**Kick-off: mini digital servo**

Our largest customer builds radio-controlled cars and teaching robots. They want a mini digital servo for steering and small arms. They take 50,000 a year and reopen the price every spring. Works cost must start at 8 euros or less and leave room to fall.

What it must do, on 6 V:
- 0.755 N m (7.7 kg cm) stalled, and 500 degrees a second unloaded.
- Lift 2.5 kg on a 10 mm horn, and hold it for 30 s from cold.
- Turn at least 80 degrees each way from centre, and survive being driven against its end of travel or jammed.
- Draw no more than 14 W at the peak.
- Weigh 24 g without the lead.

What it must fit:
- The customer's plates have a 32.5 x 17.5 mm cut-out, with a notch 7 mm wide and 2 mm deep for the lead in the middle of the output end. The output axis stands 7.8 mm from the middle of the cut-out, toward that end.
- There is 24 mm of room below the mounting face and 14 mm above it, without the horn.
- Four rubber grommets, 4 mm across in the groove, on 39 x 8.2 mm.
- Horns have a 21-tooth spline, 4.9 mm across and 3 mm long, with an M2.5 screw.
- The receiver takes a three-way plug at 2.54 mm pitch and sends a pulse every 20 ms, 1.5 ms at centre.

Use is dry, so no sealing is asked for, but grease must stay inside.

We mould plastics, press, turn and mill metal, cut gears down to module 0.3 and assemble electronics. Suppliers cover castings, powder-metal parts, heat treatment, springs, cable, motors and bearings.

## Design

**What the horn asks of the train**

A stalled 0.755 N m on a 10 mm horn is 75.5 N. The 2.5 kg load is 0.245 N m, a third of that. I size strength for the stall, which lasts moments, and heat and wear for the working load.

The 14 W limit sets the winding. A high-power N20 motor has 2.5 ohm; lead and bridge add about 0.15. At 6 V that gives 6 / 2.65 = 2.26 A and 13.6 W. The motor makes 3 mN m at 2.4 A, so 2.83 mN m here. A coreless motor would start and stop faster, but the price rules it out.

Torque and speed leave a narrow window. With 75% efficiency the ratio must be at least 0.755 / 0.00283 / 0.75 = 356. The motor's free 35,000 rpm, or 210,000 degrees a second, allows at most 420 before grease drag. I take 366:1.

**Four stages in a 15 mm wide room**

A 32 x 17 mm body leaves 0.25 mm a side in the cut-out. Walls of 0.9 mm leave a room 15.2 mm wide. Three equal stages would need 7.2:1 each. At module 0.3, even a 7-tooth pinion then needs a wheel of 15 mm pitch diameter, whose tips don't fit.

Four stages do fit: 7:42, 9:40 and 9:40 at module 0.3, then 11:34 at module 0.4. The first three have 7.35 mm centres, the last 9.1 mm.

The motor stands upright. Lying down it would save depth that we don't need and cost a crown gear. The mounting face is 21.3 mm above the underside, which leaves the upright motor room below it.

**Gear 2 over the motor**

Gears 1 and 3 share a centre pin. Gear 2 needs an axis 7.35 mm from it. Its 12.3 mm wheel can stand at most 1.45 mm off the middle line in this room, so with the motor on that line its pin would still come down on the motor pinion.

I therefore put gear 2 exactly over the motor. A hood on the deck covers the motor pinion and carries the second pin, and gear 2 is a bell round that hood. A window in the hood lets gear 1 reach the motor pinion. Gear 1 slides in from the side, raised by 1 mm, and drops into mesh.

**Teeth, pins and their materials**

The last stage carries about 0.755 / 0.00688 = 110 N at the teeth. Over a 4 mm face at module 0.4 that is 69 MPa, before the tooth's form and the notch at its root multiply it. Acetal won't take that, so the train is metal.

Pinions 1 to 3 are case-hardened 16MnCr5. They run greased, straight on hardened pins. The motor pinion and wheels 2 and 3 are 42CrMo4, bought tempered to save heat treatment after cutting. For wheel 3 that isn't enough, as the weak spots at the end show. Wheel 1 sees only 2 to 3 N and is brass.

The output gear is hard-anodised 7075 aluminium, and here the mass decides. In brass it would weigh 5.6 g instead of 1.9 g and the servo about 26 g, with the output teeth near yield at stall, at an estimated 295 MPa. Steel would carry the stall with more in hand, but weighs 5.2 g. The aluminium yields at about 480 MPa, turns fast and takes its spline from one stroke through a die.

Its coating is 0.03 mm thick and grows outward by half of that. On the two flanks of a tooth this makes 0.03 mm, more than the 0.024 mm of play in the last stage, and the bearings would jam too. The gear is therefore cut back by 0.015 mm a side, and the sizes drawn are those over the coating. The thread for the horn screw is plugged while the gear is coated.

Powder moulding could form the wheels at this volume. But each size needs its own mould, and a 0.3% shrinkage error on 12.8 mm would use up about a third of the 0.04 mm of play between the first-stage teeth. We turn and hob instead. The teeth of pinions 1 to 3 are turned down at one end and key into a broached wheel, with a press of only 0.01 mm.

The centre pin is 1.5 mm. At stall the teeth of gear 3 load it like about 125 N in the middle of an 8.6 mm span: 270 N mm, or 810 MPa. A hardened needle roller stands that and costs less than a pin ground to order. The upper pin is 1.2 mm, which leaves pinion 2 a rim of 0.5 mm under its teeth.

**Holding the output shaft**

The bearing centres are 7.6 mm apart. Stalled, with the horn's force at the shaft's tip, the upper one takes 75.5 x 13 / 7.6 = 129 N. The tooth force adds up to 35 N, so 164 N in all. A plain bush with friction 0.15 would lose 0.06 N m there, 8% of the stall torque. The ratio has no such reserve, so I use two 5 x 8 x 2 ball bearings.

The lower one sits inside the gear's hub, on a hollow spigot of the deck. The shaft of the potentiometer passes up through the spigot into a slot in the gear. A magnetic encoder wouldn't wear, but it costs more.

A steel pin in the output wheel meets lugs in the top case at 95 degrees each way. The potentiometer's 220 degrees outlast that. The controller uses 90.

**A case in three mouldings**

Gears lie above the deck, motor and electronics below. A two-part case would need a separate deck, so the deck belongs to a middle part. The case is PA6-GF30. Aluminium would carry heat away but weighs about twice as much, and the mass is already tight.

At 50,000 a year moulds are the obvious choice. They ask for even walls, 0.5 degrees of draft and no undercuts, so the hood's window runs down through the deck, where the lower core can form it. Pressed parts sit between crush ribs, so no moulded bore needs reaming. Lips at the seams locate the parts and help to hold the grease. The upper ones don't run all round, and there are no seals. Four 1.6 x 22 screws run from below into the top case. Their heads stay inside corner notches.

**Board and lead**

The board lies flat beside the motor, under the potentiometer, whose legs are soldered straight into it. Two short wires go to the motor. The three-core lead ends in a bought plug and is glued into a soft collar, clamped at the lower seam. The collar stands 0.75 mm out of the end wall, inside the plate's notch.

Lifting the working load takes about a third of the stall current. The winding doesn't smooth the pulses, so this makes roughly 0.32 x 2.26² x 2.5 = 4 W in a 5 g motor. That can't go on for long. A thermistor on the board, bridged to the can by a dab of glue, lets the controller cut back from 60 C. It is also to do so after 1 s of stall. A raised load would then fall, so the firmware, once written, must short the motor at each cut-back. That slows the fall of 2.5 kg to about a quarter of full speed. Whether the customer allows such a fall is still to be asked.

**Building and opening it**

1. Motor, potentiometer and board go into the middle case from below, and are soldered.
2. Gear 1 slides in, then both pins are pressed home. Gear 2, the output gear and gear 3 follow from above.
3. The teeth are greased, and the top case with its bearing is pressed onto the pins.
4. With the underside still open, the centre is stored. Then the collar, the cover and the screws go in, and the label goes on.

For service, four screws release the case. The cover then comes off, and the top case is pulled off the pins.

**Check against the brief**

- Stall torque 0.755 N m: to be tested. It needs 73% efficiency, and I estimate 0.75 to 0.80 N m in good grease. The lower end falls short, so the grease must keep its friction below 0.1.
- 500 degrees a second: to be tested. It is 573 without drag and about 500 in the grease. That leaves no reserve, so the drag must be measured before the grease is chosen.
- Lifting 2.5 kg and holding it for 30 s: to be tested. I estimate 40 s of holding before the cut-back.
- Travel: met, with stops at 95 degrees and 90 used.
- End stops and jamming: to be tested. Protection of the motor depends on firmware still to be written.
- Peak power: to be tested. It is 13.6 W stalled. A reversal at full speed would draw about twice that, so the controller's firmware must limit the drive at each reversal.
- Mass 24 g: to be tested. Gears 6.4, case 7.0, motor 5.3 and the rest 3.4 make about 22 g. The board's components, solder and grease must still fit in the other 2 g.
- Room: met, 21.3 mm below and 12.1 mm above.
- Cut-out, grommets, axis, horn and plug: met. The body is 32 x 17 mm and the collar 6.4 mm wide. The slots take 4 mm on 39 x 8.2 mm, and the axis is 7.8 mm off the middle. The spline has 21 teeth, 4.9 mm across and 3 mm long, with an M2.5 thread. The plug has three ways at 2.54 mm.
- Pulse: to be tested, since it waits for the same firmware.
- Dry use with grease kept in: lips only; leakage to be tested.
- Works cost: not costed. Parts and labour must be added up against the 8 euros before release. The iron-cored motor, potentiometer, bought pins and moulded case serve it. The output gear's coating costs extra.

Three weak spots stay open. The output gear's coating is thin and could wear through, so its teeth and spline need a wear test. At stall the upper bearing carries about 1.4 times its static rating, so it must give way to a larger one, with a new seat in the roof. And the flanks of pinion 2 and wheel 3 see an estimated 1,600 MPa stalled. That is too much for tempered 42CrMo4, so wheel 3 must get a hardened surface, and their wear needs a life test.

design.py (build123d, millimetres) builds the pieces and their assembly, and ends with product, the parts list, where each made piece names the folder of its shop programs. Its other words: bodies: what moves as one, the first standing still; joins: how the copies of a body hold; joints: a tree, each at 0 in the pose drawn; stops: copies that meet at the end of a range; couples: gears, screws, belts and cables; cables: drawn only; order: each copy with the way it comes from, and how far; show: about six seconds of the product at work; stands: false if it is held, hung or bolted down; mounted: what a wall, door or bench holds; yearly: how many are made in a year; spec: the ratings, loads, sizes and flows of such a product; drives: what moves each axis; tools: tool points with their payload. Part 1 of 2:

FILE: design.py
"""Mini digital servo, 24 g, 7.7 kg cm: three-part case, brushed motor, four spur stages, potentiometer and control board."""
import math
from collections import namedtuple

from build123d import *


# Case
LENGTH = 32
WIDTH = 17
CORNER_R = 1.6
LOWER_SEAM = 9.1
UPPER_SEAM = 19.1
ROOF = 28.4
SEAM_BREAK = 0.15
EDGE_R = 0.25
NOTCH = 3.4  # corner notches for the screw heads
NOTCH_H = 1
WALL = 0.9
DECK_TOP = 18  # the gear deck is sunk, and its rim pilots wheel 1
DECK = 1
DRAFT = 0.5
SHUT_OFF_DRAFT = 3
ROOM_R = 0.4
FLOOR_R = 0.25
LEAD_IN = 0.3
SMALL_LEAD_IN = 0.15
FIT = 0.05  # play a side between mouldings
SEAT_PLAY = 0.01  # on the diameter of a moulded seat that centres a part
CRUSH = 0.045  # ribs stand so far into a pressed part, and grip it even where its seat comes out large
CRUSH_RIBS, CRUSH_RIB_R = 6, 0.4  # round the upper bearing and the potentiometer
PIN_RIBS, PIN_RIB_R = 3, 0.2  # round the gear pins
STAND_OFF = 0.2  # keeps a post or boss from bearing before the screws clamp
LAP_W = 0.45  # half lap at the lower seam
LAP_H = 0.6
LIP_W = 0.8  # lip on the deck's rim
LIP_H = 0.7
LIP_GAP = 14  # gear 1 slides in through it
RIB = 1

# Mounting tabs
TAB_LENGTH = 44.3
TAB_Z = 21.3
TAB_T = 2.5
TAB_R = 2.2
TAB_ROOT_R = 0.3
MOUNT_PITCH = (39, 8.2)
MOUNT_D = 4
MOUNT_SLOT = 2.5
GUSSET_L = 1.5
GUSSET_H = 1.9
GUSSET_T = 0.8

# Roof
FALL = 0.7  # the roof falls away toward the label end
FALL_L = 3.2
PAD_X = -7.3
PAD_L = 10.6
PAD_W = 15.2
PAD_R = 0.7
PAD_H = 1
PAD_DRAFT = 3
PAD_FOOT_R = 0.15
LABEL_T = 0.1
LABEL_MARGIN = 0.3
LABEL_R = 0.5
PIN_BOSS_D = 3.4
BOSS_W = 15
BOSS_FLAT_X = 1
BOSS_CHAMFER = 1.1
CROWN_D = 11
CROWN_TOP_D = 9.4
CROWN_H = 0.5
SHAFT_HOLE_D = 5.2

# Axes
OUTPUT_X = 7.8
CENTRE_X = -1.3
TRAVEL = 95  # each way to the stops; the controller uses 90

# Gears: module, teeth, profile shift, modules taken off the tips, modules taken off each tooth for backlash
Gear = namedtuple("Gear", "module teeth shift topped thinned")
PRESSURE_ANGLE = 20
MOTOR_PINION, WHEEL_1 = Gear(0.3, 7, 0.6, 0.2, 0.07), Gear(0.3, 42, -0.6, 0, 0.07)
PINION_1, WHEEL_2 = Gear(0.3, 9, 0.5, 0.1, 0.07), Gear(0.3, 40, -0.5, 0, 0.07)
PINION_2, WHEEL_3 = Gear(0.3, 9, 0.5, 0.1, 0.04), Gear(0.3, 40, -0.5, 0, 0.04)
PINION_3, OUTPUT_WHEEL = Gear(0.4, 11, 0.45, 0.03, 0.03), Gear(0.4, 34, -0.19, 0.05, 0.03)  # the shifts open the centres from 9 to 9.1
ROOT_FILLET = 0.35  # modules
FACE_1, FACE_2, FACE_3, FACE_4 = 0.8, 1, 1.8, 4  # widths of the wheels
GEAR_GAP = 0.25  # between wheels that pass over each other
WHEEL_1_GAP = 0.35  # over wheel 1, which rocks most on its short bore
THRUST_H = 0.25  # lifts gear 1 off the deck
END_PLAY = 0.15  # of each shaft between deck and roof
STUB_1_D, STUB_2_D, STUB_3_D = 3, 3, 4.9  # each pinion's teeth are turned down to key into its wheel
PILOT_1_D, PILOT_2_D, PILOT_3_D = 2.5, 2.5, 4.2  # the wheels' holes before broaching
STUB_PRESS = 0.01  # light, since the teeth carry the torque: it closes a pinion's bore by 0.004 at most
GEAR_BREAK = 0.1
BELL_D = 7.8  # gear 2 is a bell over the hood
BELL_BORE = 6.1
CENTRE_PIN_D, CENTRE_PIN_L = 1.5, 13.8  # DIN 5402 needle roller, pressed into blind seats in deck and roof
HOOD_PIN_D, HOOD_PIN_L = 1.2, 7.5  # needle roller, pressed into hood and roof
PIN_PLAY = 0.03  # of the pinions on their pins
PIN_TOP = 28.45
MOTOR_PINION_L = 1.2
MOTOR_PINION_BORE = 0.95  # tight on the knurled shaft

# Output shaft
SPLINE_TEETH, SPLINE_D = 21, 4.9  # 21-tooth servo spline
SPLINE_ROOT_D = 4.35
SPLINE_LAND = 0.15  # flat at each tip and root
SPLINE_L = 3
SPLINE_BREAK = 0.4
SPLINE_RUN_OUT = 0.25
SHAFT_TOP = 33.4
NECK_D = 4.2
NECK_L = 0.5
HORN_R = 10  # reach of the shortest horn
HORN_THREAD = 2.5  # M2.5 horn screw
HORN_CORE_D = 2.05
HORN_MOUTH_D = 3
HORN_THREAD_L = 5
HORN_DRILL_L = 6.5
BEARING_BORE, BEARING_D, BEARING_W = 5, 8, 2  # MR85
BEARING_PRESS = 0.01  # N7 seat in the hub
JOURNAL_D = 4.99  # slides in the upper bearing
ROOF_SEAT_D = 7.98  # of the upper bearing
UPPER_BEARING_Z = 27
INNER_RING_D = 5.8
OUTER_RING_BORE = 7.2
RING_RELIEF = 0.1  # keeps a shoulder off the other ring
BEARING_RELIEF_D = 7
SHOULDER_D = 5.6
HUB_D = 9.6
SLOT_W, SLOT_L, SLOT_DEPTH = 1.21, 4.2, 2  # the potentiometer's blade slides in it, lengthwise and endwise
BLADE_END_GAP = 0.3  # keeps the horn's thrust off the potentiometer
STOP_PIN_D, STOP_PIN_L, STOP_PIN_DEPTH = 2, 4, 2.3
STOP_R = 4.5
STOP_LUG_T, STOP_CRADLE = 2.8, 0.5
STOP_CORE_D, STOP_CORE_AT = 1, (5.5, 6)  # cores each lug out

# Motor: N20 can
MOTOR_D, MOTOR_FLATS, MOTOR_L = 12, 10, 15
MOTOR_NOSE_D, MOTOR_NOSE_H = 4, 0.7
MOTOR_SHAFT_D = 1
VOLTS, MOTOR_OHMS = 6, 2.5
FEED_OHMS = 0.15  # of lead and bridge
MOTOR_TAG = (1.5, 0.3, 0.7)
MOTOR_TAG_FOLD = 1.2  # the tags are folded flat
MOTOR_TAG_Y = 4.2
MOTOR_RIB_PITCH = 4
HOOD_D = 5.8
HOOD_NECK_D = 3.4
HOOD_TOP = 23
HOOD_ROOM_D = 3.6

# Potentiometer
POT_D, POT_H = 10, 4.2
POT_SHAFT_D = 3
POT_BLADE = 1.2
POT_TAB = (1.4, 1, 0.8)
POT_TAB_Y = -4.2
POT_LEG = (0.6, 0.3)
POT_LEG_PITCH = 2
POT_LEG_Y = -4.2
POT_RIB_H = 3
POT_SCREW_R, POT_SCREW_ANGLE = 6.5, 130

# Screws
SCREW_INSET = 1.8
SCREW_D, SCREW_PITCH = 1.6, 0.64  # thread-forming, for plastics
SCREW_PILOT_D = 1.3
SCREW_HOLE_D = 1.9
SCREW_HEAD_H = 0.8
CASE_SCREW_L, CASE_SCREW_HEAD_D = 22, 2.8
CASE_PILOT_L = 7.6
POT_SCREW_L, POT_SCREW_HEAD_D = 4, 4.6
POT_PILOT_L = 4.4

# Board, lead and plug
BOARD_Z, BOARD_T = 10, 0.8
BOARD_PLAY = 0.2
BOARD_R = 0.6
BOARD_REST_X = (-2.9, 10.5)
BOARD_REST_W = 1.1
LEAD_PAD_X, LEAD_PAD_PITCH = 11.2, 2
MOTOR_PAD_X = -1.6
WIRE_HOLE_D = 0.8
LEG_HOLE_D = 0.9
CORE_D = 1  # 26 AWG
MOTOR_WIRE_D = 0.8
RELIEF_NECK = (5, 3)
RELIEF_FLANGE = 0.7  # outside the wall
RELIEF_ANCHOR = 1.2  # the flange inside it, which takes the pull
RELIEF_R = 0.4
RELIEF_SQUEEZE = 0.15  # a side in its notch, and across the cores
PLUG = (14, 7.9, 2.6)  # JR servo plug
PLUG_PITCH = 2.54
PLUG_BEVEL, PLUG_ENTRY = 0.5, 2.5
PLUG_AT = (10, 24)


def pitch_d(gear):
    return gear.module * gear.teeth


def tip_d(gear):
    return gear.module * (gear.teeth + 2 + 2 * gear.shift - 2 * gear.topped)


def root_d(gear):
    return gear.module * (gear.teeth - 2.5 + 2 * gear.shift)


def meshed(gear, turn, bearing, mate):
    """The turn of a mate that stands at that bearing from the gear, with its gaps on the gear's teeth."""
    phase = (bearing - turn) * gear.teeth / 360
    return (bearing + 180 - (0.5 - phase) * 360 / mate.teeth) % (360 / mate.teeth)


MOTOR_X = CENTRE_X - (pitch_d(MOTOR_PINION) + pitch_d(WHEEL_1)) / 2
TURN_3 = meshed(OUTPUT_WHEEL, 0, 180, PINION_3)
TURN_2 = meshed(WHEEL_3, TURN_3, 180, PINION_2)
TURN_1 = meshed(WHEEL_2, TURN_2, 0, PINION_1)
TURN_MOTOR = meshed(WHEEL_1, TURN_1, 180, MOTOR_PINION)

DECK_UNDER = DECK_TOP - DECK
CEILING = ROOF - WALL
PAD_TOP = ROOF + PAD_H
CROWN_TOP = PAD_TOP + CROWN_H
WHEEL_1_Z = DECK_TOP + THRUST_H
WHEEL_2_Z = WHEEL_1_Z + FACE_1 + WHEEL_1_GAP
PINION_1_TOP = WHEEL_2_Z + FACE_2 + GEAR_GAP
OUTPUT_WHEEL_Z = PINION_1_TOP
OUTPUT_WHEEL_TOP = OUTPUT_WHEEL_Z + FACE_4
WHEEL_3_Z = OUTPUT_WHEEL_TOP + GEAR_GAP
WHEEL_3_TOP = WHEEL_3_Z + FACE_3
PINION_2_Z = HOOD_TOP
PINION_2_TOP = WHEEL_3_TOP + END_PLAY
LOWER_BEARING_Z = WHEEL_2_Z
SHOULDER_Z = UPPER_BEARING_Z - END_PLAY
SLOT_Z = LOWER_BEARING_Z + BEARING_W + 2 * RING_RELIEF
MOTOR_PINION_TOP = WHEEL_1_Z + FACE_1 + END_PLAY
GEAR_1_DROP = MOTOR_PINION_TOP + FIT - WHEEL_1_Z  # gear 1 slides in over the rim and the motor pinion, then drops into mesh
HOOD_CEILING = WHEEL_1_Z + FACE_1 + GEAR_1_DROP + 2 * FIT
STOP_PIN_Z = OUTPUT_WHEEL_TOP - STOP_PIN_DEPTH
BOARD_TOP = BOARD_Z + BOARD_T
BOARD_FROM = MOTOR_X + MOTOR_FLATS / 2 + BOARD_PLAY
ROOM_L, ROOM_W = LENGTH - 2 * WALL, WIDTH - 2 * WALL
BOARD_TO = ROOM_L / 2 - FIT - RELIEF_ANCHOR - BOARD_PLAY
SCREW_PITCHES = (LENGTH - 2 * SCREW_INSET, WIDTH - 2 * SCREW_INSET)
POT_SCREW_AT = (OUTPUT_X + POT_SCREW_R * math.cos(math.radians(POT_SCREW_ANGLE)), POT_SCREW_R * math.sin(math.radians(POT_SCREW_ANGLE)))
RELIEF_AT = (LENGTH / 2 - WALL / 2, 0, LOWER_SEAM - RELIEF_NECK[1] / 2)
LEAD_PADS = [(LEAD_PAD_X, k * LEAD_PAD_PITCH) for k in (-1, 0, 1)]
MOTOR_PADS = [(MOTOR_PAD_X, side * MOTOR_TAG_Y) for side in (-1, 1)]
POT_PADS = [(OUTPUT_X + k * POT_LEG_PITCH, POT_LEG_Y) for k in (-1, 0, 1)]
BOARD_HALF = [(BOARD_FROM, ROOM_W / 2 - BOARD_PLAY), (LENGTH / 2 - 2 * SCREW_INSET - BOARD_PLAY - ROOM_R, ROOM_W / 2 - BOARD_PLAY),
              (LENGTH / 2 - 2 * SCREW_INSET - BOARD_PLAY - ROOM_R, WIDTH / 2 - 2 * SCREW_INSET - BOARD_PLAY - ROOM_R), (BOARD_TO, WIDTH / 2 - 2 * SCREW_INSET - BOARD_PLAY - ROOM_R)]
BOARD_OUTLINE = BOARD_HALF + [(x, -y) for x, y in BOARD_HALF[::-1]]
UP = (Align.CENTER, Align.CENTER, Align.MIN)
DOWN = (Align.CENTER, Align.CENTER, Align.MAX)


def level(z):
    return Plane.XY.offset(z)


def from_below(x, y, z):
    """Where a hole that goes upward starts."""
    return Location((x, y, z), (180, 0, 0))


def downward(x, z):
    """Where a seat on the middle line starts that goes down."""
    return Location((x, 0, z), (180, 0, 0))


def edges_at(part, z):
    return part.edges().filter_by_position(Axis.Z, z - 0.001, z + 0.001).filter_by(Plane.XY)


def drafted(plan, start, end, angle=DRAFT, end_r=0):
    """A plan extruded from one height to another, its sides leaning in by the draft and its far edges rounded."""
    base = Plane((0, 0, 0), z_dir=(0, 0, end - start))
    with BuildPart() as prism:
        for face in plan.faces():
            solid = extrude(face, abs(end - start), dir=base.z_dir, mode=Mode.PRIVATE).solid()
            with Locations((0, 0, start)):
                add(solid.draft(solid.faces().filter_by(Axis.Z, reverse=True), base, angle))
        if end_r:
            fillet(edges_at(prism, end), end_r)
    return prism.part


def disc(x, y, d):
    with BuildSketch() as plan:
        with Locations((x, y)):
            Circle(d / 2)
    return plan.sketch


def ribbed_seat(d, seat_d, depth, ribs, rib_r):
    """The room of a seat for a pressed part, from its mouth upward: crush ribs and a lead-in."""
    with BuildPart() as seat:
        with BuildSketch():
            Circle(seat_d / 2)
            with PolarLocations(d / 2 - CRUSH + rib_r, ribs, 180 / ribs):
                Circle(rib_r, mode=Mode.SUBTRACT)
        extrude(amount=depth)
        Cone(d / 2 + SMALL_LEAD_IN, d / 2 - SMALL_LEAD_IN, 2 * SMALL_LEAD_IN, align=UP)
    return seat.part


def pin_seat(d, depth):
    return ribbed_seat(d, d + SEAT_PLAY, depth, PIN_RIBS, PIN_RIB_R)


def corners():
    return [place.position for place in GridLocations(*SCREW_PITCHES, 2, 2).local_locations]


# ---------------------------------------------------------------- case


def case_plan(inset=0):
    with BuildSketch() as plan:
        RectangleRounded(LENGTH - 2 * inset, WIDTH - 2 * inset, CORNER_R - inset)
    return plan.sketch


def room_plan(inset=0, column=2 * SCREW_INSET):
    """The room inside the walls, less a screw column in each corner."""
    with BuildSketch() as plan:
        Rectangle(ROOM_L - 2 * inset, ROOM_W - 2 * inset)
        with GridLocations(LENGTH, WIDTH, 2, 2):
            RectangleRounded(2 * (column + inset), 2 * (column + inset), column - SCREW_INSET + inset, mode=Mode.SUBTRACT)
        fillet([v for v in plan.vertices() if abs(v.X) > ROOM_L / 2 - inset - 0.01 or abs(v.Y) > ROOM_W / 2 - inset - 0.01], ROOM_R)
    return plan.sketch


def boss_plan(inset=0):
    """The D-shaped boss over the output gear."""
    with BuildSketch() as plan:
        with Locations((OUTPUT_X, 0)):
            Circle(BOSS_W / 2 - inset)
            Rectangle(BOSS_W, BOSS_W, align=(Align.MAX, Align.CENTER), mode=Mode.SUBTRACT)
            Rectangle(OUTPUT_X - BOSS_FLAT_X - inset, BOSS_W - 2 * inset, align=(Align.MAX, Align.CENTER))
        chamfer(plan.vertices().group_by(Axis.X)[0], BOSS_CHAMFER)
        fillet([v for v in plan.vertices() if v.X < OUTPUT_X - 1], ROOM_R)
    return plan.sketch


def roof_fall(drop=0):
    """What is taken off the roof at the label end, in side view."""
    end, z = -LENGTH / 2, ROOF - drop
    with BuildSketch(Plane.XZ) as side:
        with BuildLine():
            TangentArc((end + FALL_L, z), (end, z - FALL), tangent=(-1, 0))
            Polyline((end, z - FALL), (end, z + PAD_H), (end + FALL_L, z + PAD_H), (end + FALL_L, z))
        make_face()
    return side.sketch


def top_case_skin():
    tab_top = TAB_Z + TAB_T
    with BuildPart() as skin:
        add(drafted(case_plan(), TAB_Z, ROOF))
        extrude(roof_fall(), WIDTH, both=True, mode=Mode.SUBTRACT)
        fillet([e for e in skin.edges() if e.bounding_box().min.Z > ROOF - FALL - 0.01 and e.bounding_box().size.Y < WIDTH - 1], EDGE_R)

        # tabs with rounded edges, and slotted holes for the rubber grommets
        with BuildSketch(mode=Mode.PRIVATE) as tabs:
            RectangleRounded(TAB_LENGTH, WIDTH, TAB_R)
        add(drafted(tabs.sketch, TAB_Z, tab_top, end_r=EDGE_R))
        with BuildSketch(level(TAB_Z)):
            with GridLocations(*MOUNT_PITCH, 2, 2):
                Circle(MOUNT_D / 2)
            with GridLocations(TAB_LENGTH, MOUNT_PITCH[1], 2, 2):
                Rectangle(TAB_LENGTH - MOUNT_PITCH[0], MOUNT_SLOT)
        extrude(amount=TAB_T, mode=Mode.SUBTRACT)

        # cove at the root of each tab, running round the corners as far as the tab's edge, and a gusset
        root = LENGTH / 2 - TAB_T * math.tan(math.radians(DRAFT))
        with BuildPart() as cove:
            add(drafted(case_plan(), TAB_Z, tab_top + GUSSET_H))
            with BuildSketch(level(tab_top)):
                add(case_plan(-WALL))
            extrude(amount=-EDGE_R)
            fillet(cove.faces().filter_by(Plane.XY).sort_by(Axis.Z)[-2].inner_wires().edges(), TAB_ROOT_R)
            with Locations((0, 0, tab_top)):
                Box(TAB_LENGTH, WIDTH - 2 * TAB_ROOT_R, TAB_T, align=UP, mode=Mode.INTERSECT)
        with BuildSketch(Plane.XZ):
            Polygon((root - 0.1, tab_top), (root + GUSSET_L, tab_top), (root - 0.1, tab_top + GUSSET_H), align=None)
            mirror(about=Plane.YZ)
        extrude(amount=GUSSET_T / 2, both=True)

        # label pad, centre pin boss and output boss
        with BuildSketch(mode=Mode.PRIVATE) as pad:
            with Locations((PAD_X, 0)):
                RectangleRounded(PAD_L, PAD_W, PAD_R)
            with Locations((CENTRE_X, 0)):
                Circle(PIN_BOSS_D / 2)
            fillet([v for v in pad.vertices() if EDGE_R < abs(v.Y) < PIN_BOSS_D], EDGE_R)
        add(drafted(pad.sketch, ROOF, PAD_TOP, PAD_DRAFT))
        add(drafted(boss_plan(), ROOF, PAD_TOP, PAD_DRAFT))
        fillet(edges_at(skin, PAD_TOP), EDGE_R / 2)
        fillet(skin.faces().filter_by_position(Axis.Z, ROOF - 0.001, ROOF + 0.001).face().inner_wires().edges(), PAD_FOOT_R)

        # crown over the bearing
        with BuildSketch(Plane.XZ):
            with BuildLine():
                TangentArc((OUTPUT_X + CROWN_TOP_D / 2, CROWN_TOP), (OUTPUT_X + CROWN_D / 2, PAD_TOP), tangent=(1, 0))
                Polyline((OUTPUT_X + CROWN_D / 2, PAD_TOP), (OUTPUT_X, PAD_TOP), (OUTPUT_X, CROWN_TOP), (OUTPUT_X + CROWN_TOP_D / 2, CROWN_TOP))
            make_face()
        revolve(axis=Axis((OUTPUT_X, 0, 0), (0, 0, 1)))

        # skirt below the tabs
        add(drafted(case_plan(), TAB_Z, UPPER_SEAM))
        chamfer(edges_at(skin, UPPER_SEAM), SEAM_BREAK)
    return skin.part


def make_top_case():
    cored = CEILING + PAD_H
    stop_x, stop_y = OUTPUT_X + STOP_R * math.cos(math.radians(TRAVEL)), STOP_R * math.sin(math.radians(TRAVEL))
    with BuildPart() as top:
        add(top_case_skin())

        # gear room, under the fall of the roof and cored out under the pad and the boss
        with BuildPart(mode=Mode.SUBTRACT):
            add(drafted(room_plan(), UPPER_SEAM, CEILING, end_r=FLOOR_R))
            extrude(roof_fall(WALL), WIDTH, both=True, mode=Mode.SUBTRACT)
            with BuildSketch(mode=Mode.PRIVATE) as under_pad:
                with Locations((PAD_X, 0)):
                    RectangleRounded(PAD_L - 2 * WALL, PAD_W - 2 * WALL, ROOM_R)
            add(drafted(under_pad.sketch, CEILING, cored, PAD_DRAFT, FLOOR_R))
            add(drafted(boss_plan(WALL), CEILING, cored, PAD_DRAFT, FLOOR_R))

            # bosses of the bearing and the two pins, tied by ribs
            for x, d, z in ((OUTPUT_X, BEARING_D + 2 * WALL, UPPER_BEARING_Z), (CENTRE_X, PIN_BOSS_D, WHEEL_3_TOP + END_PLAY), (MOTOR_X, PIN_BOSS_D, PINION_2_TOP + END_PLAY)):
                add(drafted(disc(x, 0, d), cored, z), mode=Mode.SUBTRACT)
            with BuildSketch(mode=Mode.PRIVATE) as ribs:
                with Locations(((CENTRE_X + MOTOR_X) / 2, 0)):
                    Rectangle(CENTRE_X - MOTOR_X, RIB)
                with Locations((OUTPUT_X, 0)):
                    Rectangle(BOSS_W / 2, RIB, align=(Align.MIN, Align.CENTER))
            add(drafted(ribs.sketch, cored, CEILING), mode=Mode.SUBTRACT)

            # lugs that cradle the stop pin
            with BuildSketch(mode=Mode.PRIVATE) as lugs:
                with Locations((stop_x - STOP_PIN_D / 2 + STOP_CRADLE, BEARING_D / 2)):
                    Rectangle(STOP_LUG_T, WIDTH / 2, align=(Align.MAX, Align.MIN))
                with Locations((stop_x, stop_y)):
                    Circle(STOP_PIN_D / 2, mode=Mode.SUBTRACT)
                with Locations(STOP_CORE_AT):
                    Circle(STOP_CORE_D / 2, mode=Mode.SUBTRACT)
                mirror(about=Plane.XZ)
            add(drafted(lugs.sketch, cored, WHEEL_3_Z), mode=Mode.SUBTRACT)

        # seats of the upper bearing and the two pins
        with Locations((OUTPUT_X, 0, UPPER_BEARING_Z)):
            add(ribbed_seat(BEARING_D, ROOF_SEAT_D, BEARING_W, CRUSH_RIBS, CRUSH_RIB_R), mode=Mode.SUBTRACT)
            Cylinder(BEARING_RELIEF_D / 2, BEARING_W + RING_RELIEF, align=UP, mode=Mode.SUBTRACT)
            Cylinder(SHAFT_HOLE_D / 2, SHAFT_TOP - UPPER_BEARING_Z, align=UP, mode=Mode.SUBTRACT)
        for x, d, z in ((CENTRE_X, CENTRE_PIN_D, WHEEL_3_TOP + END_PLAY), (MOTOR_X, HOOD_PIN_D, PINION_2_TOP + END_PLAY)):
            with Locations((x, 0, z)):
                add(pin_seat(d, PIN_TOP + END_PLAY - z), mode=Mode.SUBTRACT)
        with Locations(*[from_below(at.X, at.Y, UPPER_SEAM) for at in corners()]):
            CounterSinkHole(SCREW_PILOT_D / 2, SCREW_PILOT_D / 2 + LEAD_IN, CASE_PILOT_L, 90)
    return top.part


def middle_case_skin():
    """The middle case as the half of the mould on the gear side leaves it."""
    with BuildPart() as skin:
        add(drafted(case_plan(), LOWER_SEAM, UPPER_SEAM))
        chamfer(edges_at(skin, LOWER_SEAM), SEAM_BREAK)
        chamfer(edges_at(skin, UPPER_SEAM), SEAM_BREAK / 2)
        with BuildSketch(mode=Mode.PRIVATE) as well:
            RectangleRounded(ROOM_L - 2 * (FIT + LIP_W), ROOM_W - 2 * (FIT + LIP_W), ROOM_R)
            with GridLocations(LENGTH, WIDTH, 2, 2):
                RectangleRounded(4 * SCREW_INSET, 4 * SCREW_INSET, SCREW_INSET, mode=Mode.SUBTRACT)
        add(drafted(well.sketch, UPPER_SEAM, DECK_TOP), mode=Mode.SUBTRACT)

        # lips that locate the top case between its walls and its screw columns
        with BuildSketch(level(UPPER_SEAM)):
            with Locations((ROOM_L / 2 - FIT - LIP_W / 2, 0)):
                RectangleRounded(LIP_W, WIDTH - 4 * SCREW_INSET - 2 * RIB, SMALL_LEAD_IN)
            with GridLocations(0, ROOM_W - 2 * FIT - LIP_W, 1, 2):
                RectangleRounded(LENGTH - 4 * SCREW_INSET - 2 * FIT, LIP_W, ROOM_R - FIT)
            with Locations((CENTRE_X, -WIDTH / 2)):
                Rectangle(LIP_GAP, WIDTH, mode=Mode.SUBTRACT)
        extrude(amount=LIP_H)
        chamfer(edges_at(skin, UPPER_SEAM + LIP_H), SMALL_LEAD_IN * 2 / 3)

        # spigot of the lower bearing, whose inner ring stands on three feet, clear of wheel 1
        with BuildSketch(level(DECK_TOP)):
            with Locations((OUTPUT_X, 0)):
                with PolarLocations(0, 3):
                    Rectangle(INNER_RING_D / 2, 2 * RIB, align=(Align.MIN, Align.CENTER))
                Circle(INNER_RING_D / 2, mode=Mode.INTERSECT)
        extrude(amount=LOWER_BEARING_Z - DECK_TOP)
        with Locations((OUTPUT_X, 0, DECK_TOP)):
            Cylinder((BEARING_BORE - SEAT_PLAY) / 2, LOWER_BEARING_Z + BEARING_W - DECK_TOP, align=UP)
        chamfer(edges_at(skin, LOWER_BEARING_Z + BEARING_W), LEAD_IN)

        # hood over the motor pinion, which carries the pin of gear 2
        add(drafted(disc(MOTOR_X, 0, HOOD_D), DECK_TOP, HOOD_CEILING + WALL, SHUT_OFF_DRAFT))
        add(drafted(disc(MOTOR_X, 0, HOOD_NECK_D), HOOD_CEILING + WALL, HOOD_TOP))
        with Locations(downward(MOTOR_X, HOOD_TOP)):
            add(pin_seat(HOOD_PIN_D, HOOD_TOP - PIN_TOP + HOOD_PIN_L), mode=Mode.SUBTRACT)

        # thrust face and seat of the centre pin
        with Locations((CENTRE_X, 0, DECK_TOP)):
            Cylinder(STUB_1_D / 2, THRUST_H, align=UP)
        with Locations(downward(CENTRE_X, WHEEL_1_Z)):
            add(pin_seat(CENTRE_PIN_D, WHEEL_1_Z - PIN_TOP + CENTRE_PIN_L), mode=Mode.SUBTRACT)
    return skin.part


def make_middle_case():
    rim = LOWER_SEAM + LAP_H
    motor_face = MOTOR_FLATS / 2 + FIT
    with BuildPart() as middle:
        add(middle_case_skin())

        # half lap, but a full wall over the strain relief
        with BuildSketch(mode=Mode.PRIVATE) as lap:
            add(case_plan(LAP_W))
            with Locations((ROOM_L / 2 + FIT, 0)):
                Rectangle(WALL, RELIEF_NECK[0] - 2 * FIT, align=(Align.MIN, Align.CENTER), mode=Mode.SUBTRACT)
        add(drafted(lap.sketch, LOWER_SEAM, rim), mode=Mode.SUBTRACT)

        with BuildPart(mode=Mode.SUBTRACT):
            add(drafted(room_plan(), rim, DECK_UNDER, end_r=FLOOR_R))

            # partition, ribs that pilot the motor, and ledges for the board
            with BuildSketch(mode=Mode.PRIVATE) as ribs:
                with Locations((MOTOR_X + motor_face, 0)):
                    Rectangle(RIB, WIDTH, align=(Align.MIN, Align.CENTER))
                with Locations(*[(MOTOR_X - motor_face, side * MOTOR_RIB_PITCH / 2) for side in (1, -1)]):
                    Rectangle(MOTOR_D / 2, RIB, align=(Align.MAX, Align.CENTER))
                with Locations((MOTOR_X, 0)):
                    with GridLocations(0, MOTOR_D + 2 * FIT + MOTOR_D / 2, 1, 2):
                        Rectangle(RIB, MOTOR_D / 2)
                with Locations((BOARD_REST_X[1], 0)):
                    with GridLocations(0, ROOM_W, 1, 2):
                        Rectangle(RIB, 2 * BOARD_REST_W)
            add(drafted(ribs.sketch, DECK_UNDER, BOARD_TOP), mode=Mode.SUBTRACT)

            # bosses: centre pin, potentiometer's ring and its screw
            add(drafted(disc(CENTRE_X, 0, PIN_BOSS_D), DECK_UNDER, PIN_TOP - CENTRE_PIN_L - WALL), mode=Mode.SUBTRACT)
            add(drafted(disc(OUTPUT_X, 0, POT_D + 2 * FIT + 2 * WALL), DECK_UNDER, DECK_UNDER - POT_H), mode=Mode.SUBTRACT)
            add(drafted(disc(*POT_SCREW_AT, SCREW_PILOT_D + 2 * WALL), DECK_UNDER, DECK_UNDER - POT_H), mode=Mode.SUBTRACT)
            add(drafted(disc(OUTPUT_X, 0, POT_D + 3 * FIT), DECK_UNDER - POT_H, DECK_UNDER))
            with Locations((OUTPUT_X, 0, DECK_UNDER - POT_H)):
                Cone(POT_D / 2 + SMALL_LEAD_IN + FIT, POT_D / 2, SMALL_LEAD_IN + FIT, align=UP)

            # crush ribs that centre the potentiometer and grip it all round
            with BuildSketch(mode=Mode.PRIVATE) as grips:
                with Locations((OUTPUT_X, 0)):
                    with PolarLocations(POT_D / 2 - CRUSH + CRUSH_RIB_R, CRUSH_RIBS):
                        Circle(CRUSH_RIB_R)
            add(drafted(grips.sketch, DECK_UNDER, DECK_UNDER - POT_RIB_H, end_r=LEAD_IN), mode=Mode.SUBTRACT)

        # potentiometer: lead-in, shaft, tab and screw
        with Locations(from_below(OUTPUT_X, 0, DECK_UNDER)):
            CounterSinkHole(POT_SHAFT_D / 2 + 2 * FIT, POT_SHAFT_D / 2 + 2 * FIT + LEAD_IN, SLOT_Z - DECK_UNDER, 90)
        with Locations((OUTPUT_X, POT_TAB_Y, DECK_UNDER)):
            Box(POT_TAB[0] + 2 * FIT, POT_TAB[1] + 2 * FIT, DECK, align=UP, mode=Mode.SUBTRACT)
        with Locations(from_below(*POT_SCREW_AT, DECK_UNDER - POT_H)):
            CounterSinkHole(SCREW_PILOT_D / 2, SCREW_PILOT_D / 2 + SMALL_LEAD_IN, POT_PILOT_L, 90)

        # motor: pilot for its nose, room for its pinion, and the window toward gear 1
        with Locations(from_below(MOTOR_X, 0, DECK_UNDER)):
            CounterSinkHole((MOTOR_NOSE_D + SEAT_PLAY) / 2, MOTOR_NOSE_D / 2 + LEAD_IN, MOTOR_NOSE_H + STAND_OFF, 90)
        with Locations((MOTOR_X, 0, DECK_UNDER)):
            Cylinder(HOOD_ROOM_D / 2, HOOD_CEILING - DECK_UNDER, align=UP, mode=Mode.SUBTRACT)
        with BuildSketch(level(DECK_UNDER)):
            with Locations((MOTOR_X, 0)):
                Circle(HOOD_D / 2)
            with Locations((CENTRE_X - tip_d(WHEEL_1) / 2 - GEAR_GAP, 0)):
                Rectangle(HOOD_D, 2 * HOOD_D, align=(Align.MIN, Align.CENTER), mode=Mode.INTERSECT)
        extrude(amount=HOOD_CEILING - DECK_UNDER, mode=Mode.SUBTRACT)

        for at in corners():
            add(drafted(disc(at.X, at.Y, SCREW_HOLE_D), rim, UPPER_SEAM), mode=Mode.SUBTRACT)
    return middle.part


def bottom_cover_skin():
    with BuildPart() as skin:
        add(drafted(case_plan(), LOWER_SEAM, 0))
        fillet(edges_at(skin, 0), EDGE_R)
        with BuildSketch(mode=Mode.PRIVATE) as notches:
            with GridLocations(LENGTH, WIDTH, 2, 2):
                RectangleRounded(2 * NOTCH, 2 * NOTCH, NOTCH - SCREW_INSET)
        add(drafted(notches.sketch, 0, NOTCH_H, PAD_DRAFT), mode=Mode.SUBTRACT)
    return skin.part


def make_bottom_cover():
    rim = LOWER_SEAM + LAP_H
    step = NOTCH_H + WALL
    lean = (rim - step) * math.tan(math.radians(DRAFT))
    with BuildPart() as cover:
        add(bottom_cover_skin())
        add(drafted(case_plan(LAP_W + FIT), LOWER_SEAM, rim))
        chamfer(edges_at(cover, rim), SMALL_LEAD_IN * 2 / 3)
        add(drafted(room_plan(), rim, step), mode=Mode.SUBTRACT)
        add(drafted(room_plan(lean, NOTCH + WALL), step, WALL, end_r=FLOOR_R), mode=Mode.SUBTRACT)

        # posts that keep the board on its ledges
        for x in BOARD_REST_X:
            with BuildSketch(mode=Mode.PRIVATE) as ribs:
                with Locations((x, 0)):
                    with GridLocations(0, ROOM_W - BOARD_REST_W, 1, 2):
                        Rectangle(RIB, BOARD_REST_W + 2 * FIT)
            add(drafted(ribs.sketch, WALL, BOARD_Z - STAND_OFF))

        # rests behind the motor
        with BuildSketch(mode=Mode.PRIVATE) as rests:
            with Locations((MOTOR_X, 0)):
                with GridLocations(MOTOR_FLATS - 2 * RIB, 0, 2, 1):
                    Rectangle(WALL, MOTOR_RIB_PITCH)
        add(drafted(rests.sketch, WALL, DECK_UNDER - MOTOR_L - STAND_OFF))

        # notch for the strain relief
        with BuildSketch(Plane.YZ.offset(RELIEF_AT[0])):
            with Locations((0, LOWER_SEAM - RELIEF_NECK[1])):
                RectangleRounded(RELIEF_NECK[0], 2 * RELIEF_NECK[1], RELIEF_R, align=(Align.CENTER, Align.MIN))
        extrude(amount=WALL, both=True, mode=Mode.SUBTRACT)

        for at in corners():
            add(drafted(disc(at.X, at.Y, SCREW_HOLE_D), rim, NOTCH_H), mode=Mode.SUBTRACT)
    return cover.part


def make_label():
    with BuildPart() as label:
        with BuildSketch():
            RectangleRounded(PAD_L - 2 * LABEL_MARGIN, PAD_W - 2 * LABEL_MARGIN, LABEL_R)
        extrude(amount=LABEL_T)
    return label.part


def make_strain_relief():
    """A soft collar that grips the lead, with a flange on each side of the wall. Drawn free: its notch squeezes it."""
    with BuildPart() as relief:
        with BuildSketch(Plane.YZ):
            RectangleRounded(RELIEF_NECK[0] + 2 * RELIEF_SQUEEZE, RELIEF_NECK[1] + 2 * RELIEF_SQUEEZE, RELIEF_R)
        extrude(amount=WALL / 2 + FIT, both=True)
        for side, flange in ((1, RELIEF_FLANGE), (-1, RELIEF_ANCHOR)):
            with BuildSketch(Plane.YZ.offset(side * (WALL / 2 + FIT))):
                RectangleRounded(RELIEF_NECK[0] + 2 * flange, RELIEF_NECK[1] + 2 * flange, RELIEF_R + flange)
            extrude(amount=side * flange)
        with BuildSketch(Plane.YZ):
            SlotCenterToCenter(2 * CORE_D, CORE_D - RELIEF_SQUEEZE)
        extrude(amount=WALL + RELIEF_ANCHOR, both=True, mode=Mode.SUBTRACT)
    return relief.part


# ---------------------------------------------------------------- gears


def flank(gear, thinning):
    """One flank as radii and half angles, from the root fillet to the tip."""
    pressure = math.radians(PRESSURE_ANGLE)
    base, root, tip = pitch_d(gear) / 2 * math.cos(pressure), root_d(gear) / 2, tip_d(gear) / 2
    half = (math.pi / 2 + 2 * gear.shift * math.tan(pressure) - thinning / gear.module) / gear.teeth + math.tan(pressure) - pressure
    first, last = (math.sqrt(max((r / base) ** 2 - 1, 0)) for r in (root + ROOT_FILLET * gear.module, tip))
    rolls = [first + (last - first) * k / 4 for k in range(5)]
    return [(base * math.hypot(1, roll), half - roll + math.atan(roll)) for roll in rolls]


def gear_outline(gear, z, thinner=0):
    """Involute teeth, the first on +x."""
    points = flank(gear, gear.thinned * gear.module + thinner)
    root, pitch = root_d(gear) / 2, 2 * math.pi / gear.teeth
    polar = lambda r, angle: (r * math.cos(angle), r * math.sin(angle))
    (start, foot), (tip, land) = points[0], points[-1]
    toe = foot + (pitch / 2 - foot) * 2 / 3
    edges = []
    for middle in (k * pitch for k in range(gear.teeth)):
        for side in (-1, 1):
            edges.append(Edge.make_spline([Vector(polar(r, middle + side * angle)) for r, angle in points]))
            edges.append(Edge.make_bezier(*(polar(r, middle + side * angle) for r, angle in ((start, foot), (root, foot), (root, toe)))))
        edges.append(Edge.make_three_point_arc(polar(tip, middle - land), polar(tip, middle), polar(tip, middle + land)))
        edges.append(Edge.make_three_point_arc(polar(root, middle + toe), polar(root, middle + pitch / 2), polar(root, middle + pitch - toe)))
    with BuildSketch(level(z)) as outline:
        add(Face(Wire(edges)))
    return outline.sketch


def spline_points():
    """The serrations of the output spline."""
    pitch = 2 * math.pi / SPLINE_TEETH
    tip, root = SPLINE_LAND / SPLINE_D, pitch / 2 - SPLINE_LAND / SPLINE_ROOT_D
    tooth = [(SPLINE_ROOT_D, -root), (SPLINE_D, -tip), (SPLINE_D, tip), (SPLINE_ROOT_D, root)]
    return [(d / 2 * math.cos(k * pitch + angle), d / 2 * math.sin(k * pitch + angle)) for k in range(SPLINE_TEETH) for d, angle in tooth]


def socket(pinion, stub_d, pilot_d, z):
    """The broached hole of a wheel: the stub teeth of its pinion, a little tighter."""
    with BuildSketch(level(z)) as hole:
        add(gear_outline(pinion, 0, STUB_PRESS / 2))
        Circle((stub_d - STUB_PRESS) / 2, mode=Mode.INTERSECT)
        Circle(pilot_d / 2)
    return hole.sketch


def socket_mouth(stub_d, pilot_d):
    """A countersink that centres the stub while its teeth find their places."""
    with BuildPart() as mouth:
        Cone(pilot_d / 2 - FIT, stub_d / 2 + FIT, (stub_d - pilot_d) / 2 + 2 * FIT, align=DOWN)
    return mouth.part


def stub_pinion(gear, length, stub_d, stub_l, pin_d):
    """A pinion whose teeth are turned down at the lower end to key into its wheel."""
    with BuildPart() as pinion:
        extrude(gear_outline(gear, 0), length)
        with BuildSketch(Plane.XZ):
            Polygon((stub_d / 2 - GEAR_BREAK, 0), (tip_d(gear), 0), (tip_d(gear), stub_l), (stub_d / 2, stub_l), (stub_d / 2, GEAR_BREAK), align=None)
        revolve(axis=Axis.Z, mode=Mode.SUBTRACT)
        Cylinder((pin_d + PIN_PLAY) / 2, length, align=UP, mode=Mode.SUBTRACT)
        chamfer(pinion.edges(Select.LAST).filter_by(GeomType.CIRCLE), GEAR_BREAK)
    return pinion.part


def flat_wheel(gear, face, pinion, stub_d, pilot_d):
    with BuildPart() as wheel:
        extrude(gear_outline(gear, 0), face)
        extrude(socket(pinion, stub_d, pilot_d, 0), face, mode=Mode.SUBTRACT)
        with Locations((0, 0, face)):
            add(socket_mouth(stub_d, pilot_d), mode=Mode.SUBTRACT)
    return wheel.part


def make_motor_pinion():
    with BuildPart() as pinion:
        extrude(gear_outline(MOTOR_PINION, 0), MOTOR_PINION_L)
        Cylinder(MOTOR_PINION_BORE / 2, MOTOR_PINION_L, align=UP, mode=Mode.SUBTRACT)
    return pinion.part


def make_pinion_1():
    return stub_pinion(PINION_1, PINION_1_TOP - WHEEL_1_Z, STUB_1_D, FACE_1, CENTRE_PIN_D)


def make_wheel_1():
    return flat_wheel(WHEEL_1, FACE_1, PINION_1, STUB_1_D, PILOT_1_D)


def make_pinion_2():
    return stub_pinion(PINION_2, PINION_2_TOP - PINION_2_Z, STUB_2_D, OUTPUT_WHEEL_TOP - PINION_2_Z, HOOD_PIN_D)


def make_wheel_2():
    """A bell that covers the hood, with the teeth round its mouth."""
    height, depth = OUTPUT_WHEEL_TOP - WHEEL_2_Z, PINION_2_Z - WHEEL_2_Z
    with BuildPart() as wheel:
        extrude(gear_outline(WHEEL_2, 0), FACE_2)
        Cylinder(BELL_D / 2, height, align=UP)
        chamfer(edges_at(wheel, height), LEAD_IN)
        Cylinder(BELL_BORE / 2, depth, align=UP, mode=Mode.SUBTRACT)
        extrude(socket(PINION_2, STUB_2_D, PILOT_2_D, depth), height - depth, mode=Mode.SUBTRACT)
        with Locations((0, 0, height)):
            add(socket_mouth(STUB_2_D, PILOT_2_D), mode=Mode.SUBTRACT)
    return wheel.part


def make_pinion_3():
    return stub_pinion(PINION_3, WHEEL_3_TOP - PINION_1_TOP, STUB_3_D, FACE_3, CENTRE_PIN_D)


def make_wheel_3():
    return flat_wheel(WHEEL_3, FACE_3, PINION_3, STUB_3_D, PILOT_3_D)


def make_output_gear():
    """Wheel, shaft and spline in one, drawn at its height in the case."""
    neck = SHAFT_TOP - SPLINE_L
    with BuildPart() as gear:
        with BuildSketch(Plane.XZ):
            Polygon(
                (0, LOWER_BEARING_Z), (HUB_D / 2, LOWER_BEARING_Z), (HUB_D / 2, OUTPUT_WHEEL_TOP),
                (SHOULDER_D / 2, OUTPUT_WHEEL_TOP), (SHOULDER_D / 2, SHOULDER_Z), (JOURNAL_D / 2, SHOULDER_Z),
                (JOURNAL_D / 2, neck - NECK_L - GEAR_BREAK), (JOURNAL_D / 2 - GEAR_BREAK, neck - NECK_L), (NECK_D / 2, neck - NECK_L),
                (NECK_D / 2, neck), (JOURNAL_D / 2 - SPLINE_RUN_OUT, neck), (JOURNAL_D / 2, neck + SPLINE_RUN_OUT),
                (JOURNAL_D / 2, SHAFT_TOP - SPLINE_BREAK), (JOURNAL_D / 2 - SPLINE_BREAK, SHAFT_TOP), (0, SHAFT_TOP), align=None)
        revolve(axis=Axis.Z)
        extrude(gear_outline(OUTPUT_WHEEL, OUTPUT_WHEEL_Z), FACE_4)
        with BuildSketch(level(neck)):
            Circle(SPLINE_D)
            Polygon(*spline_points(), align=None, mode=Mode.SUBTRACT)
        extrude(amount=SPLINE_L, mode=Mode.SUBTRACT)

        # tapped hole for the horn screw
        with Locations((0, 0, SHAFT_TOP)):
            CounterSinkHole(HORN_THREAD / 2, HORN_MOUTH_D / 2, HORN_THREAD_L, 90)
            Hole(HORN_CORE_D / 2, HORN_DRILL_L)

        # seat of the lower bearing, and the slot that turns the potentiometer
        with Locations((0, 0, LOWER_BEARING_Z)):
            Cylinder((BEARING_D - BEARING_PRESS) / 2, BEARING_W, align=UP, mode=Mode.SUBTRACT)
            Cylinder(BEARING_RELIEF_D / 2, SLOT_Z - LOWER_BEARING_Z, align=UP, mode=Mode.SUBTRACT)
        chamfer(edges_at(gear, LOWER_BEARING_Z), SMALL_LEAD_IN)
        with BuildSketch(level(SLOT_Z)):
            SlotOverall(SLOT_L, SLOT_W)
        extrude(amount=SLOT_DEPTH, mode=Mode.SUBTRACT)
        chamfer(edges_at(gear, SLOT_Z).filter_by(lambda edge: edge.length < SLOT_L), LEAD_IN)

        with Locations((STOP_R, 0, STOP_PIN_Z)):
            Cylinder(STOP_PIN_D / 2, STOP_PIN_DEPTH, align=UP, mode=Mode.SUBTRACT)
    return gear.part


# ---------------------------------------------------------------- board


def make_board():
    """The bare board, in the plan of the case."""
    with BuildPart() as board:
        with BuildSketch():
            with BuildLine():
                FilletPolyline(*BOARD_OUTLINE, radius=BOARD_R, close=True)
            make_face()
            with Locations(*LEAD_PADS, *MOTOR_PADS):
                Circle(WIRE_HOLE_D / 2, mode=Mode.SUBTRACT)
            with Locations(*POT_PADS):
                Circle(LEG_HOLE_D / 2, mode=Mode.SUBTRACT)
        extrude(amount=BOARD_T)
    return board.part


# ---------------------------------------------------------------- bought parts


def make_motor():
    with BuildPart() as can:
        with BuildSketch():
            Circle(MOTOR_D / 2)
            Rectangle(MOTOR_FLATS, MOTOR_D, mode=Mode.INTERSECT)
        extrude(amount=-MOTOR_L)
        fillet(edges_at(can, 0), ROOM_R)
        Cylinder(MOTOR_NOSE_D / 2, MOTOR_NOSE_H, align=UP)
        with Locations((0, 0, -MOTOR_L)):
            Cylinder(MOTOR_NOSE_D / 2, MOTOR_NOSE_H, align=DOWN)
            with GridLocations(0, 2 * MOTOR_TAG_Y, 1, 2):
                Box(*MOTOR_TAG, align=DOWN)
        with Locations((0, 0, -MOTOR_L - MOTOR_TAG[2])):
            with GridLocations(0, 2 * MOTOR_TAG_Y + MOTOR_TAG[1] - MOTOR_TAG_FOLD, 1, 2):
                Box(MOTOR_TAG[0], MOTOR_TAG_FOLD, MOTOR_TAG[1], align=UP)
        with Locations((0, 0, -MOTOR_L)):
            Cylinder((MOTOR_SHAFT_D + FIT) / 2, MOTOR_L + MOTOR_NOSE_H, align=UP, mode=Mode.SUBTRACT)
    return can.part


def make_motor_rotor():
    with BuildPart() as shaft:
        with Locations((0, 0, -MOTOR_L)):
            Cylinder(MOTOR_SHAFT_D / 2, MOTOR_L + MOTOR_PINION_TOP - DECK_UNDER, align=UP)
        chamfer(shaft.edges().filter_by(GeomType.CIRCLE), GEAR_BREAK)
    return shaft.part


def make_potentiometer():
    with BuildPart() as body:
        Cylinder(POT_D / 2, POT_H, align=DOWN)
        chamfer(edges_at(body, 0), SMALL_LEAD_IN)
        Cylinder((POT_SHAFT_D + FIT) / 2, POT_H - WALL, align=DOWN, mode=Mode.SUBTRACT)
        with Locations((0, POT_TAB_Y, 0)):
            Box(*POT_TAB, align=UP)
        with Locations(*[(x - OUTPUT_X, y, -POT_H) for x, y in POT_PADS]):
            Box(*POT_LEG, DECK_UNDER - POT_H - BOARD_Z + BOARD_T, align=DOWN)
    return body.part


def make_potentiometer_shaft():
    blade = SLOT_Z - BLADE_END_GAP - DECK_UNDER
    with BuildPart() as shaft:
        with Locations((0, 0, WALL - POT_H)):
            Cylinder(POT_SHAFT_D / 2, POT_H - WALL + blade + SLOT_DEPTH, align=UP)
        with Locations((0, 0, blade)):
            with GridLocations(0, POT_BLADE + POT_SHAFT_D, 1, 2):
                Box(POT_SHAFT_D, POT_SHAFT_D, SLOT_DEPTH, align=UP, mode=Mode.SUBTRACT)
        chamfer(edges_at(shaft, blade + SLOT_DEPTH).filter_by(GeomType.LINE), SMALL_LEAD_IN)
    return shaft.part


def bearing_ring(outside, bore):
    with BuildPart() as ring:
        Cylinder(outside / 2, BEARING_W, align=UP)
        Cylinder(bore / 2, BEARING_W, align=UP, mode=Mode.SUBTRACT)
        chamfer(ring.edges().filter_by(GeomType.CIRCLE), GEAR_BREAK / 2)
    return ring.part


def make_inner_ring():
    return bearing_ring(INNER_RING_D, BEARING_BORE)


def make_outer_ring():
    with BuildPart() as ring:
        add(bearing_ring(BEARING_D, OUTER_RING_BORE))
        with Locations((0, 0, BEARING_W / 2)):
            Cylinder(OUTER_RING_BORE / 2, BEARING_W - 2 * LEAD_IN)
            Cylinder((INNER_RING_D + FIT) / 2, BEARING_W, mode=Mode.SUBTRACT)
    return ring.part


def plain_pin(d, length):
    with BuildPart() as pin:
        Cylinder(d / 2, length, align=UP)
        chamfer(pin.edges().filter_by(GeomType.CIRCLE), SMALL_LEAD_IN)
    return pin.part


def make_centre_pin():
    return plain_pin(CENTRE_PIN_D, CENTRE_PIN_L)


def make_hood_pin():
    return plain_pin(HOOD_PIN_D, HOOD_PIN_L)


def make_stop_pin():
    return plain_pin(STOP_PIN_D, STOP_PIN_L)


def screw(length, head_d):
    """Thin pan head with a cross recess."""
    with BuildPart() as part:
        Cylinder(head_d / 2, SCREW_HEAD_H, align=UP)
        fillet(edges_at(part, SCREW_HEAD_H), ROOM_R)
        Cylinder(SCREW_D / 2, length, align=DOWN)
        chamfer(edges_at(part, -length), LEAD_IN)
        with BuildSketch(level(SCREW_HEAD_H)):
            Rectangle(SCREW_D, ROOM_R)
            Rectangle(ROOM_R, SCREW_D)
        extrude(amount=LEAD_IN - SCREW_HEAD_H, mode=Mode.SUBTRACT)
    return part.part


def make_case_screw():
    return screw(CASE_SCREW_L, CASE_SCREW_HEAD_D)


def make_potentiometer_screw():
    return screw(POT_SCREW_L, POT_SCREW_HEAD_D)


def make_plug():
    """Three sockets for 0.64 square pins; two bevelled edges key it. The lead enters at x = 0."""
    length, width, height = PLUG
    with BuildPart() as plug:
        Box(*PLUG, align=(Align.MAX, Align.CENTER, Align.MIN))
        chamfer(plug.edges().filter_by(Axis.X).group_by(Axis.Z)[0], PLUG_BEVEL)
        with GridLocations(0, PLUG_PITCH, 1, 3):
            with Locations((-length, 0, height / 2)):
                Box(length, WALL, WALL, mode=Mode.SUBTRACT)
            with Locations((0, 0, height / 2)):
                Box(2 * PLUG_ENTRY, 2 * WALL, 2 * WALL, mode=Mode.SUBTRACT)
            with Locations((-length / 2, 0, height)):
                Box(PLUG_ENTRY, 2 * WALL, WALL, mode=Mode.SUBTRACT)
    return plug.part

if __name__ == "__main__":
    inner_ring, outer_ring, case_screw = make_inner_ring(), make_outer_ring(), make_case_screw()
    assembly = Compound(children=[
        Location((0, 0, 0)) * make_middle_case(),  # Middle case-1
        Location((0, 0, 0)) * make_top_case(),  # Top case-1
        Location((0, 0, 0)) * make_bottom_cover(),  # Bottom cover-1
        Location((PAD_X, 0, PAD_TOP)) * make_label(),  # Label-1
        *[from_below(at.X, at.Y, NOTCH_H) * case_screw for at in corners()],  # Case screw
        Location((MOTOR_X, 0, DECK_UNDER)) * make_motor(),  # Motor-1
        Location((MOTOR_X, 0, DECK_UNDER)) * make_motor_rotor(),  # Motor rotor-1
        Location((MOTOR_X, 0, MOTOR_PINION_TOP - MOTOR_PINION_L), TURN_MOTOR) * make_motor_pinion(),  # Motor pinion-1
        Location((CENTRE_X, 0, PIN_TOP - CENTRE_PIN_L)) * make_centre_pin(),  # Centre pin-1
        Location((MOTOR_X, 0, PIN_TOP - HOOD_PIN_L)) * make_hood_pin(),  # Hood pin-1
        Location((CENTRE_X, 0, WHEEL_1_Z), TURN_1) * make_wheel_1(),  # Wheel 1-1
        Location((CENTRE_X, 0, WHEEL_1_Z), TURN_1) * make_pinion_1(),  # Pinion 1-1
        Location((MOTOR_X, 0, WHEEL_2_Z), TURN_2) * make_wheel_2(),  # Wheel 2-1
        Location((MOTOR_X, 0, PINION_2_Z), TURN_2) * make_pinion_2(),  # Pinion 2-1
        Location((CENTRE_X, 0, WHEEL_3_TOP), (180, 0, -TURN_3)) * make_wheel_3(),  # Wheel 3-1
        Location((CENTRE_X, 0, WHEEL_3_TOP), (180, 0, -TURN_3)) * make_pinion_3(),  # Pinion 3-1
        Location((OUTPUT_X, 0, 0)) * make_output_gear(),  # Output gear-1
        Location((OUTPUT_X + STOP_R, 0, STOP_PIN_Z)) * make_stop_pin(),  # Stop pin-1
        *[Location((OUTPUT_X, 0, z)) * inner_ring for z in (LOWER_BEARING_Z, UPPER_BEARING_Z)],  # Bearing inner ring
        *[Location((OUTPUT_X, 0, z)) * outer_ring for z in (LOWER_BEARING_Z, UPPER_BEARING_Z)],  # Bearing outer ring
        Location((OUTPUT_X, 0, DECK_UNDER)) * make_potentiometer(),  # Potentiometer-1
        Location((OUTPUT_X, 0, DECK_UNDER)) * make_potentiometer_shaft(),  # Potentiometer shaft-1
        from_below(*POT_SCREW_AT, DECK_UNDER - POT_H) * make_potentiometer_screw(),  # Potentiometer screw-1
        Location((0, 0, BOARD_Z)) * make_board(),  # Board-1
        Location(RELIEF_AT) * make_strain_relief(),  # Strain relief-1
        Location((*PLUG_AT, 0)) * make_plug(),  # Plug-1
    ])


# ---------------------------------------------------------------- product

CASE_PLASTIC = {"material": "PA6-GF30", "finish": "#23262d plastic"}
BRASS = {"material": "brass C360", "finish": "brass"}
ALUMINIUM = {"material": "aluminium 7075-T6, hard anodised", "finish": "aluminium"}  # drawn over its 0.03 coating: cut back by 0.015 a side, thread plugged
STEEL = {"material": "case-hardening steel 16MnCr5", "finish": "steel"}  # the pinions run greased, straight on their hardened pins
TOUGH_STEEL = {"material": "alloy steel 42CrMo4", "finish": "steel"}  # bar bought quenched and tempered
MOTOR = "brushed DC motor N20 high power, 12 x 10 x 15, knurled shaft 1, 6 V, 2.4 A and 3 mN m stalled, 35000 rpm"  # 2.5 ohm, 0.79 mN m per root watt
POTENTIOMETER = "servo potentiometer 10 mm, 5k linear, 220 deg, flatted shaft 3"
BEARING = "ball bearing MR85, 5 x 8 x 2"
Z, MINUS_Z = [0, 0, 1], [0, 0, -1]


def self_tapping(length):
    return [{"male": True, "d": SCREW_D, "pitch": -SCREW_PITCH, "from": [0, 0, 0], "to": [0, 0, -length]}]


def hinge(name, x, z):
    return {"name": name, "type": "hinge", "on": "case", "moves": name, "at": [x, 0, z], "axis": Z}


def stage(follows, drive, pinion, wheel, between):
    return {"follows": follows, "drive": drive, "ratio": -wheel.teeth / pinion.teeth, "between": between}


def lead_core(k, colour):
    """From its pad through the strain relief, round behind the case and into the plug."""
    y, z, wall = (k - 1) * CORE_D, RELIEF_AT[2], RELIEF_AT[0]
    return {"d": CORE_D, "finish": f"{colour} plastic", "through": [
        ["case", [*LEAD_PADS[k], BOARD_Z], [0.2, 0, -1]],
        ["case", [wall - WALL / 2 - RELIEF_ANCHOR, y, z], [1, 0, 0]],
        ["case", [wall + 0.5, y, z], [1, 0, 0]],
        ["case", [wall + 3.4, y + 2, z - 0.6 * y], [0.4, 1, -0.3 * y]],
        ["case", [wall + 7, PLUG_AT[1] - 9, z / 2 - y], [0.1, 1, -0.3]],
        ["case", [PLUG_AT[0] + 6, PLUG_AT[1] - y, PLUG[2] / 2], [-1, 0, 0]],
        ["case", [PLUG_AT[0] - PLUG_ENTRY, PLUG_AT[1] - (k - 1) * PLUG_PITCH, PLUG[2] / 2], [-1, 0, 0]]]}


def motor_wire(k, colour):
    """From its pad down beside the motor and under its end to the tag."""
    x, y = MOTOR_PADS[k]
    z = (DECK_UNDER - MOTOR_L + WALL) / 2
    return {"d": MOTOR_WIRE_D, "finish": f"{colour} plastic", "through": [
        ["case", [x, y, BOARD_Z], MINUS_Z],
        ["case", [x, y, z + 3], MINUS_Z],
        ["case", [x - 3, y, z], [-1, 0, 0]],
        ["case", [MOTOR_X + MOTOR_TAG[0] / 2, y, z], [-1, 0, 0]]]}


product = {
    "name": "Mini digital servo",
    "yearly": 50000,
    "pieces": {
        "Top case": {"folder": "top_case", **CASE_PLASTIC},
        "Middle case": {"folder": "middle_case", **CASE_PLASTIC},
        "Bottom cover": {"folder": "bottom_cover", **CASE_PLASTIC},
        "Label": {"folder": "label", "material": "PET", "finish": "black plastic"},
        "Strain relief": {"folder": "strain_relief", "material": "TPE", "finish": "black rubber"},
        "Motor pinion": {"folder": "motor_pinion", **TOUGH_STEEL},
        "Wheel 1": {"folder": "wheel_1", **BRASS},
        "Pinion 1": {"folder": "pinion_1", **STEEL},
        "Wheel 2": {"folder": "wheel_2", **TOUGH_STEEL},
        "Pinion 2": {"folder": "pinion_2", **STEEL},
        "Wheel 3": {"folder": "wheel_3", **TOUGH_STEEL},
        "Pinion 3": {"folder": "pinion_3", **STEEL},
        "Output gear": {"folder": "output_gear", **ALUMINIUM},
        "Board": {"folder": "board", "material": "FR4", "finish": "green plastic"},
        "Motor": {"bought": MOTOR, "material": "steel, nickel plated", "finish": "nickel", "grams": 5.2},
        "Motor rotor": {"bought": MOTOR, "material": "steel", "finish": "steel", "grams": 0.1},
        "Potentiometer": {"bought": POTENTIOMETER, "material": "PBT", "finish": "#3f8f5a plastic", "grams": 0.6},
        "Potentiometer shaft": {"bought": POTENTIOMETER, "material": "acetal", "finish": "white plastic", "grams": 0.1},
        "Bearing inner ring": {"bought": BEARING, "material": "bearing steel", "finish": "ground steel", "grams": 0.1},
        "Bearing outer ring": {"bought": BEARING, "material": "bearing steel", "finish": "ground steel", "grams": 0.2},
        "Centre pin": {"bought": "needle roller 1.5 x 13.8, DIN 5402", "material": "hardened steel, 60 HRC", "finish": "ground steel", "grams": 0.19},
        "Hood pin": {"bought": "needle roller 1.2 x 7.5", "material": "hardened steel, 60 HRC", "finish": "ground steel", "grams": 0.07},
        "Stop pin": {"bought": "grooved pin 2 x 4, steel, DIN 1473", "material": "steel", "finish": "steel", "grams": 0.1},
        "Case screw": {"bought": "thread-forming screw 1.6 x 22, thin pan head, cross recess", "material": "steel", "finish": "blackened steel", "grams": 0.3, "threads": self_tapping(CASE_SCREW_L)},
        "Potentiometer screw": {"bought": "thread-forming screw 1.6 x 4, washer head, cross recess", "material": "steel", "finish": "zinc steel", "grams": 0.1, "threads": self_tapping(POT_SCREW_L)},
        "Plug": {"bought": "JR servo plug, 3 crimp contacts, 2.54 pitch, 3 A", "material": "PBT", "finish": "black plastic", "grams": 0.4},
    },
    "bodies": {
        "case": ["Middle case-1"],
        "output": ["Output gear-1", "Stop pin-1", "Bearing outer ring-1", "Bearing inner ring-2", "Potentiometer shaft-1"],
        "gear 3": ["Wheel 3-1", "Pinion 3-1"],
        "gear 2": ["Wheel 2-1", "Pinion 2-1"],
        "gear 1": ["Wheel 1-1", "Pinion 1-1"],
        "rotor": ["Motor rotor-1", "Motor pinion-1"],
    },
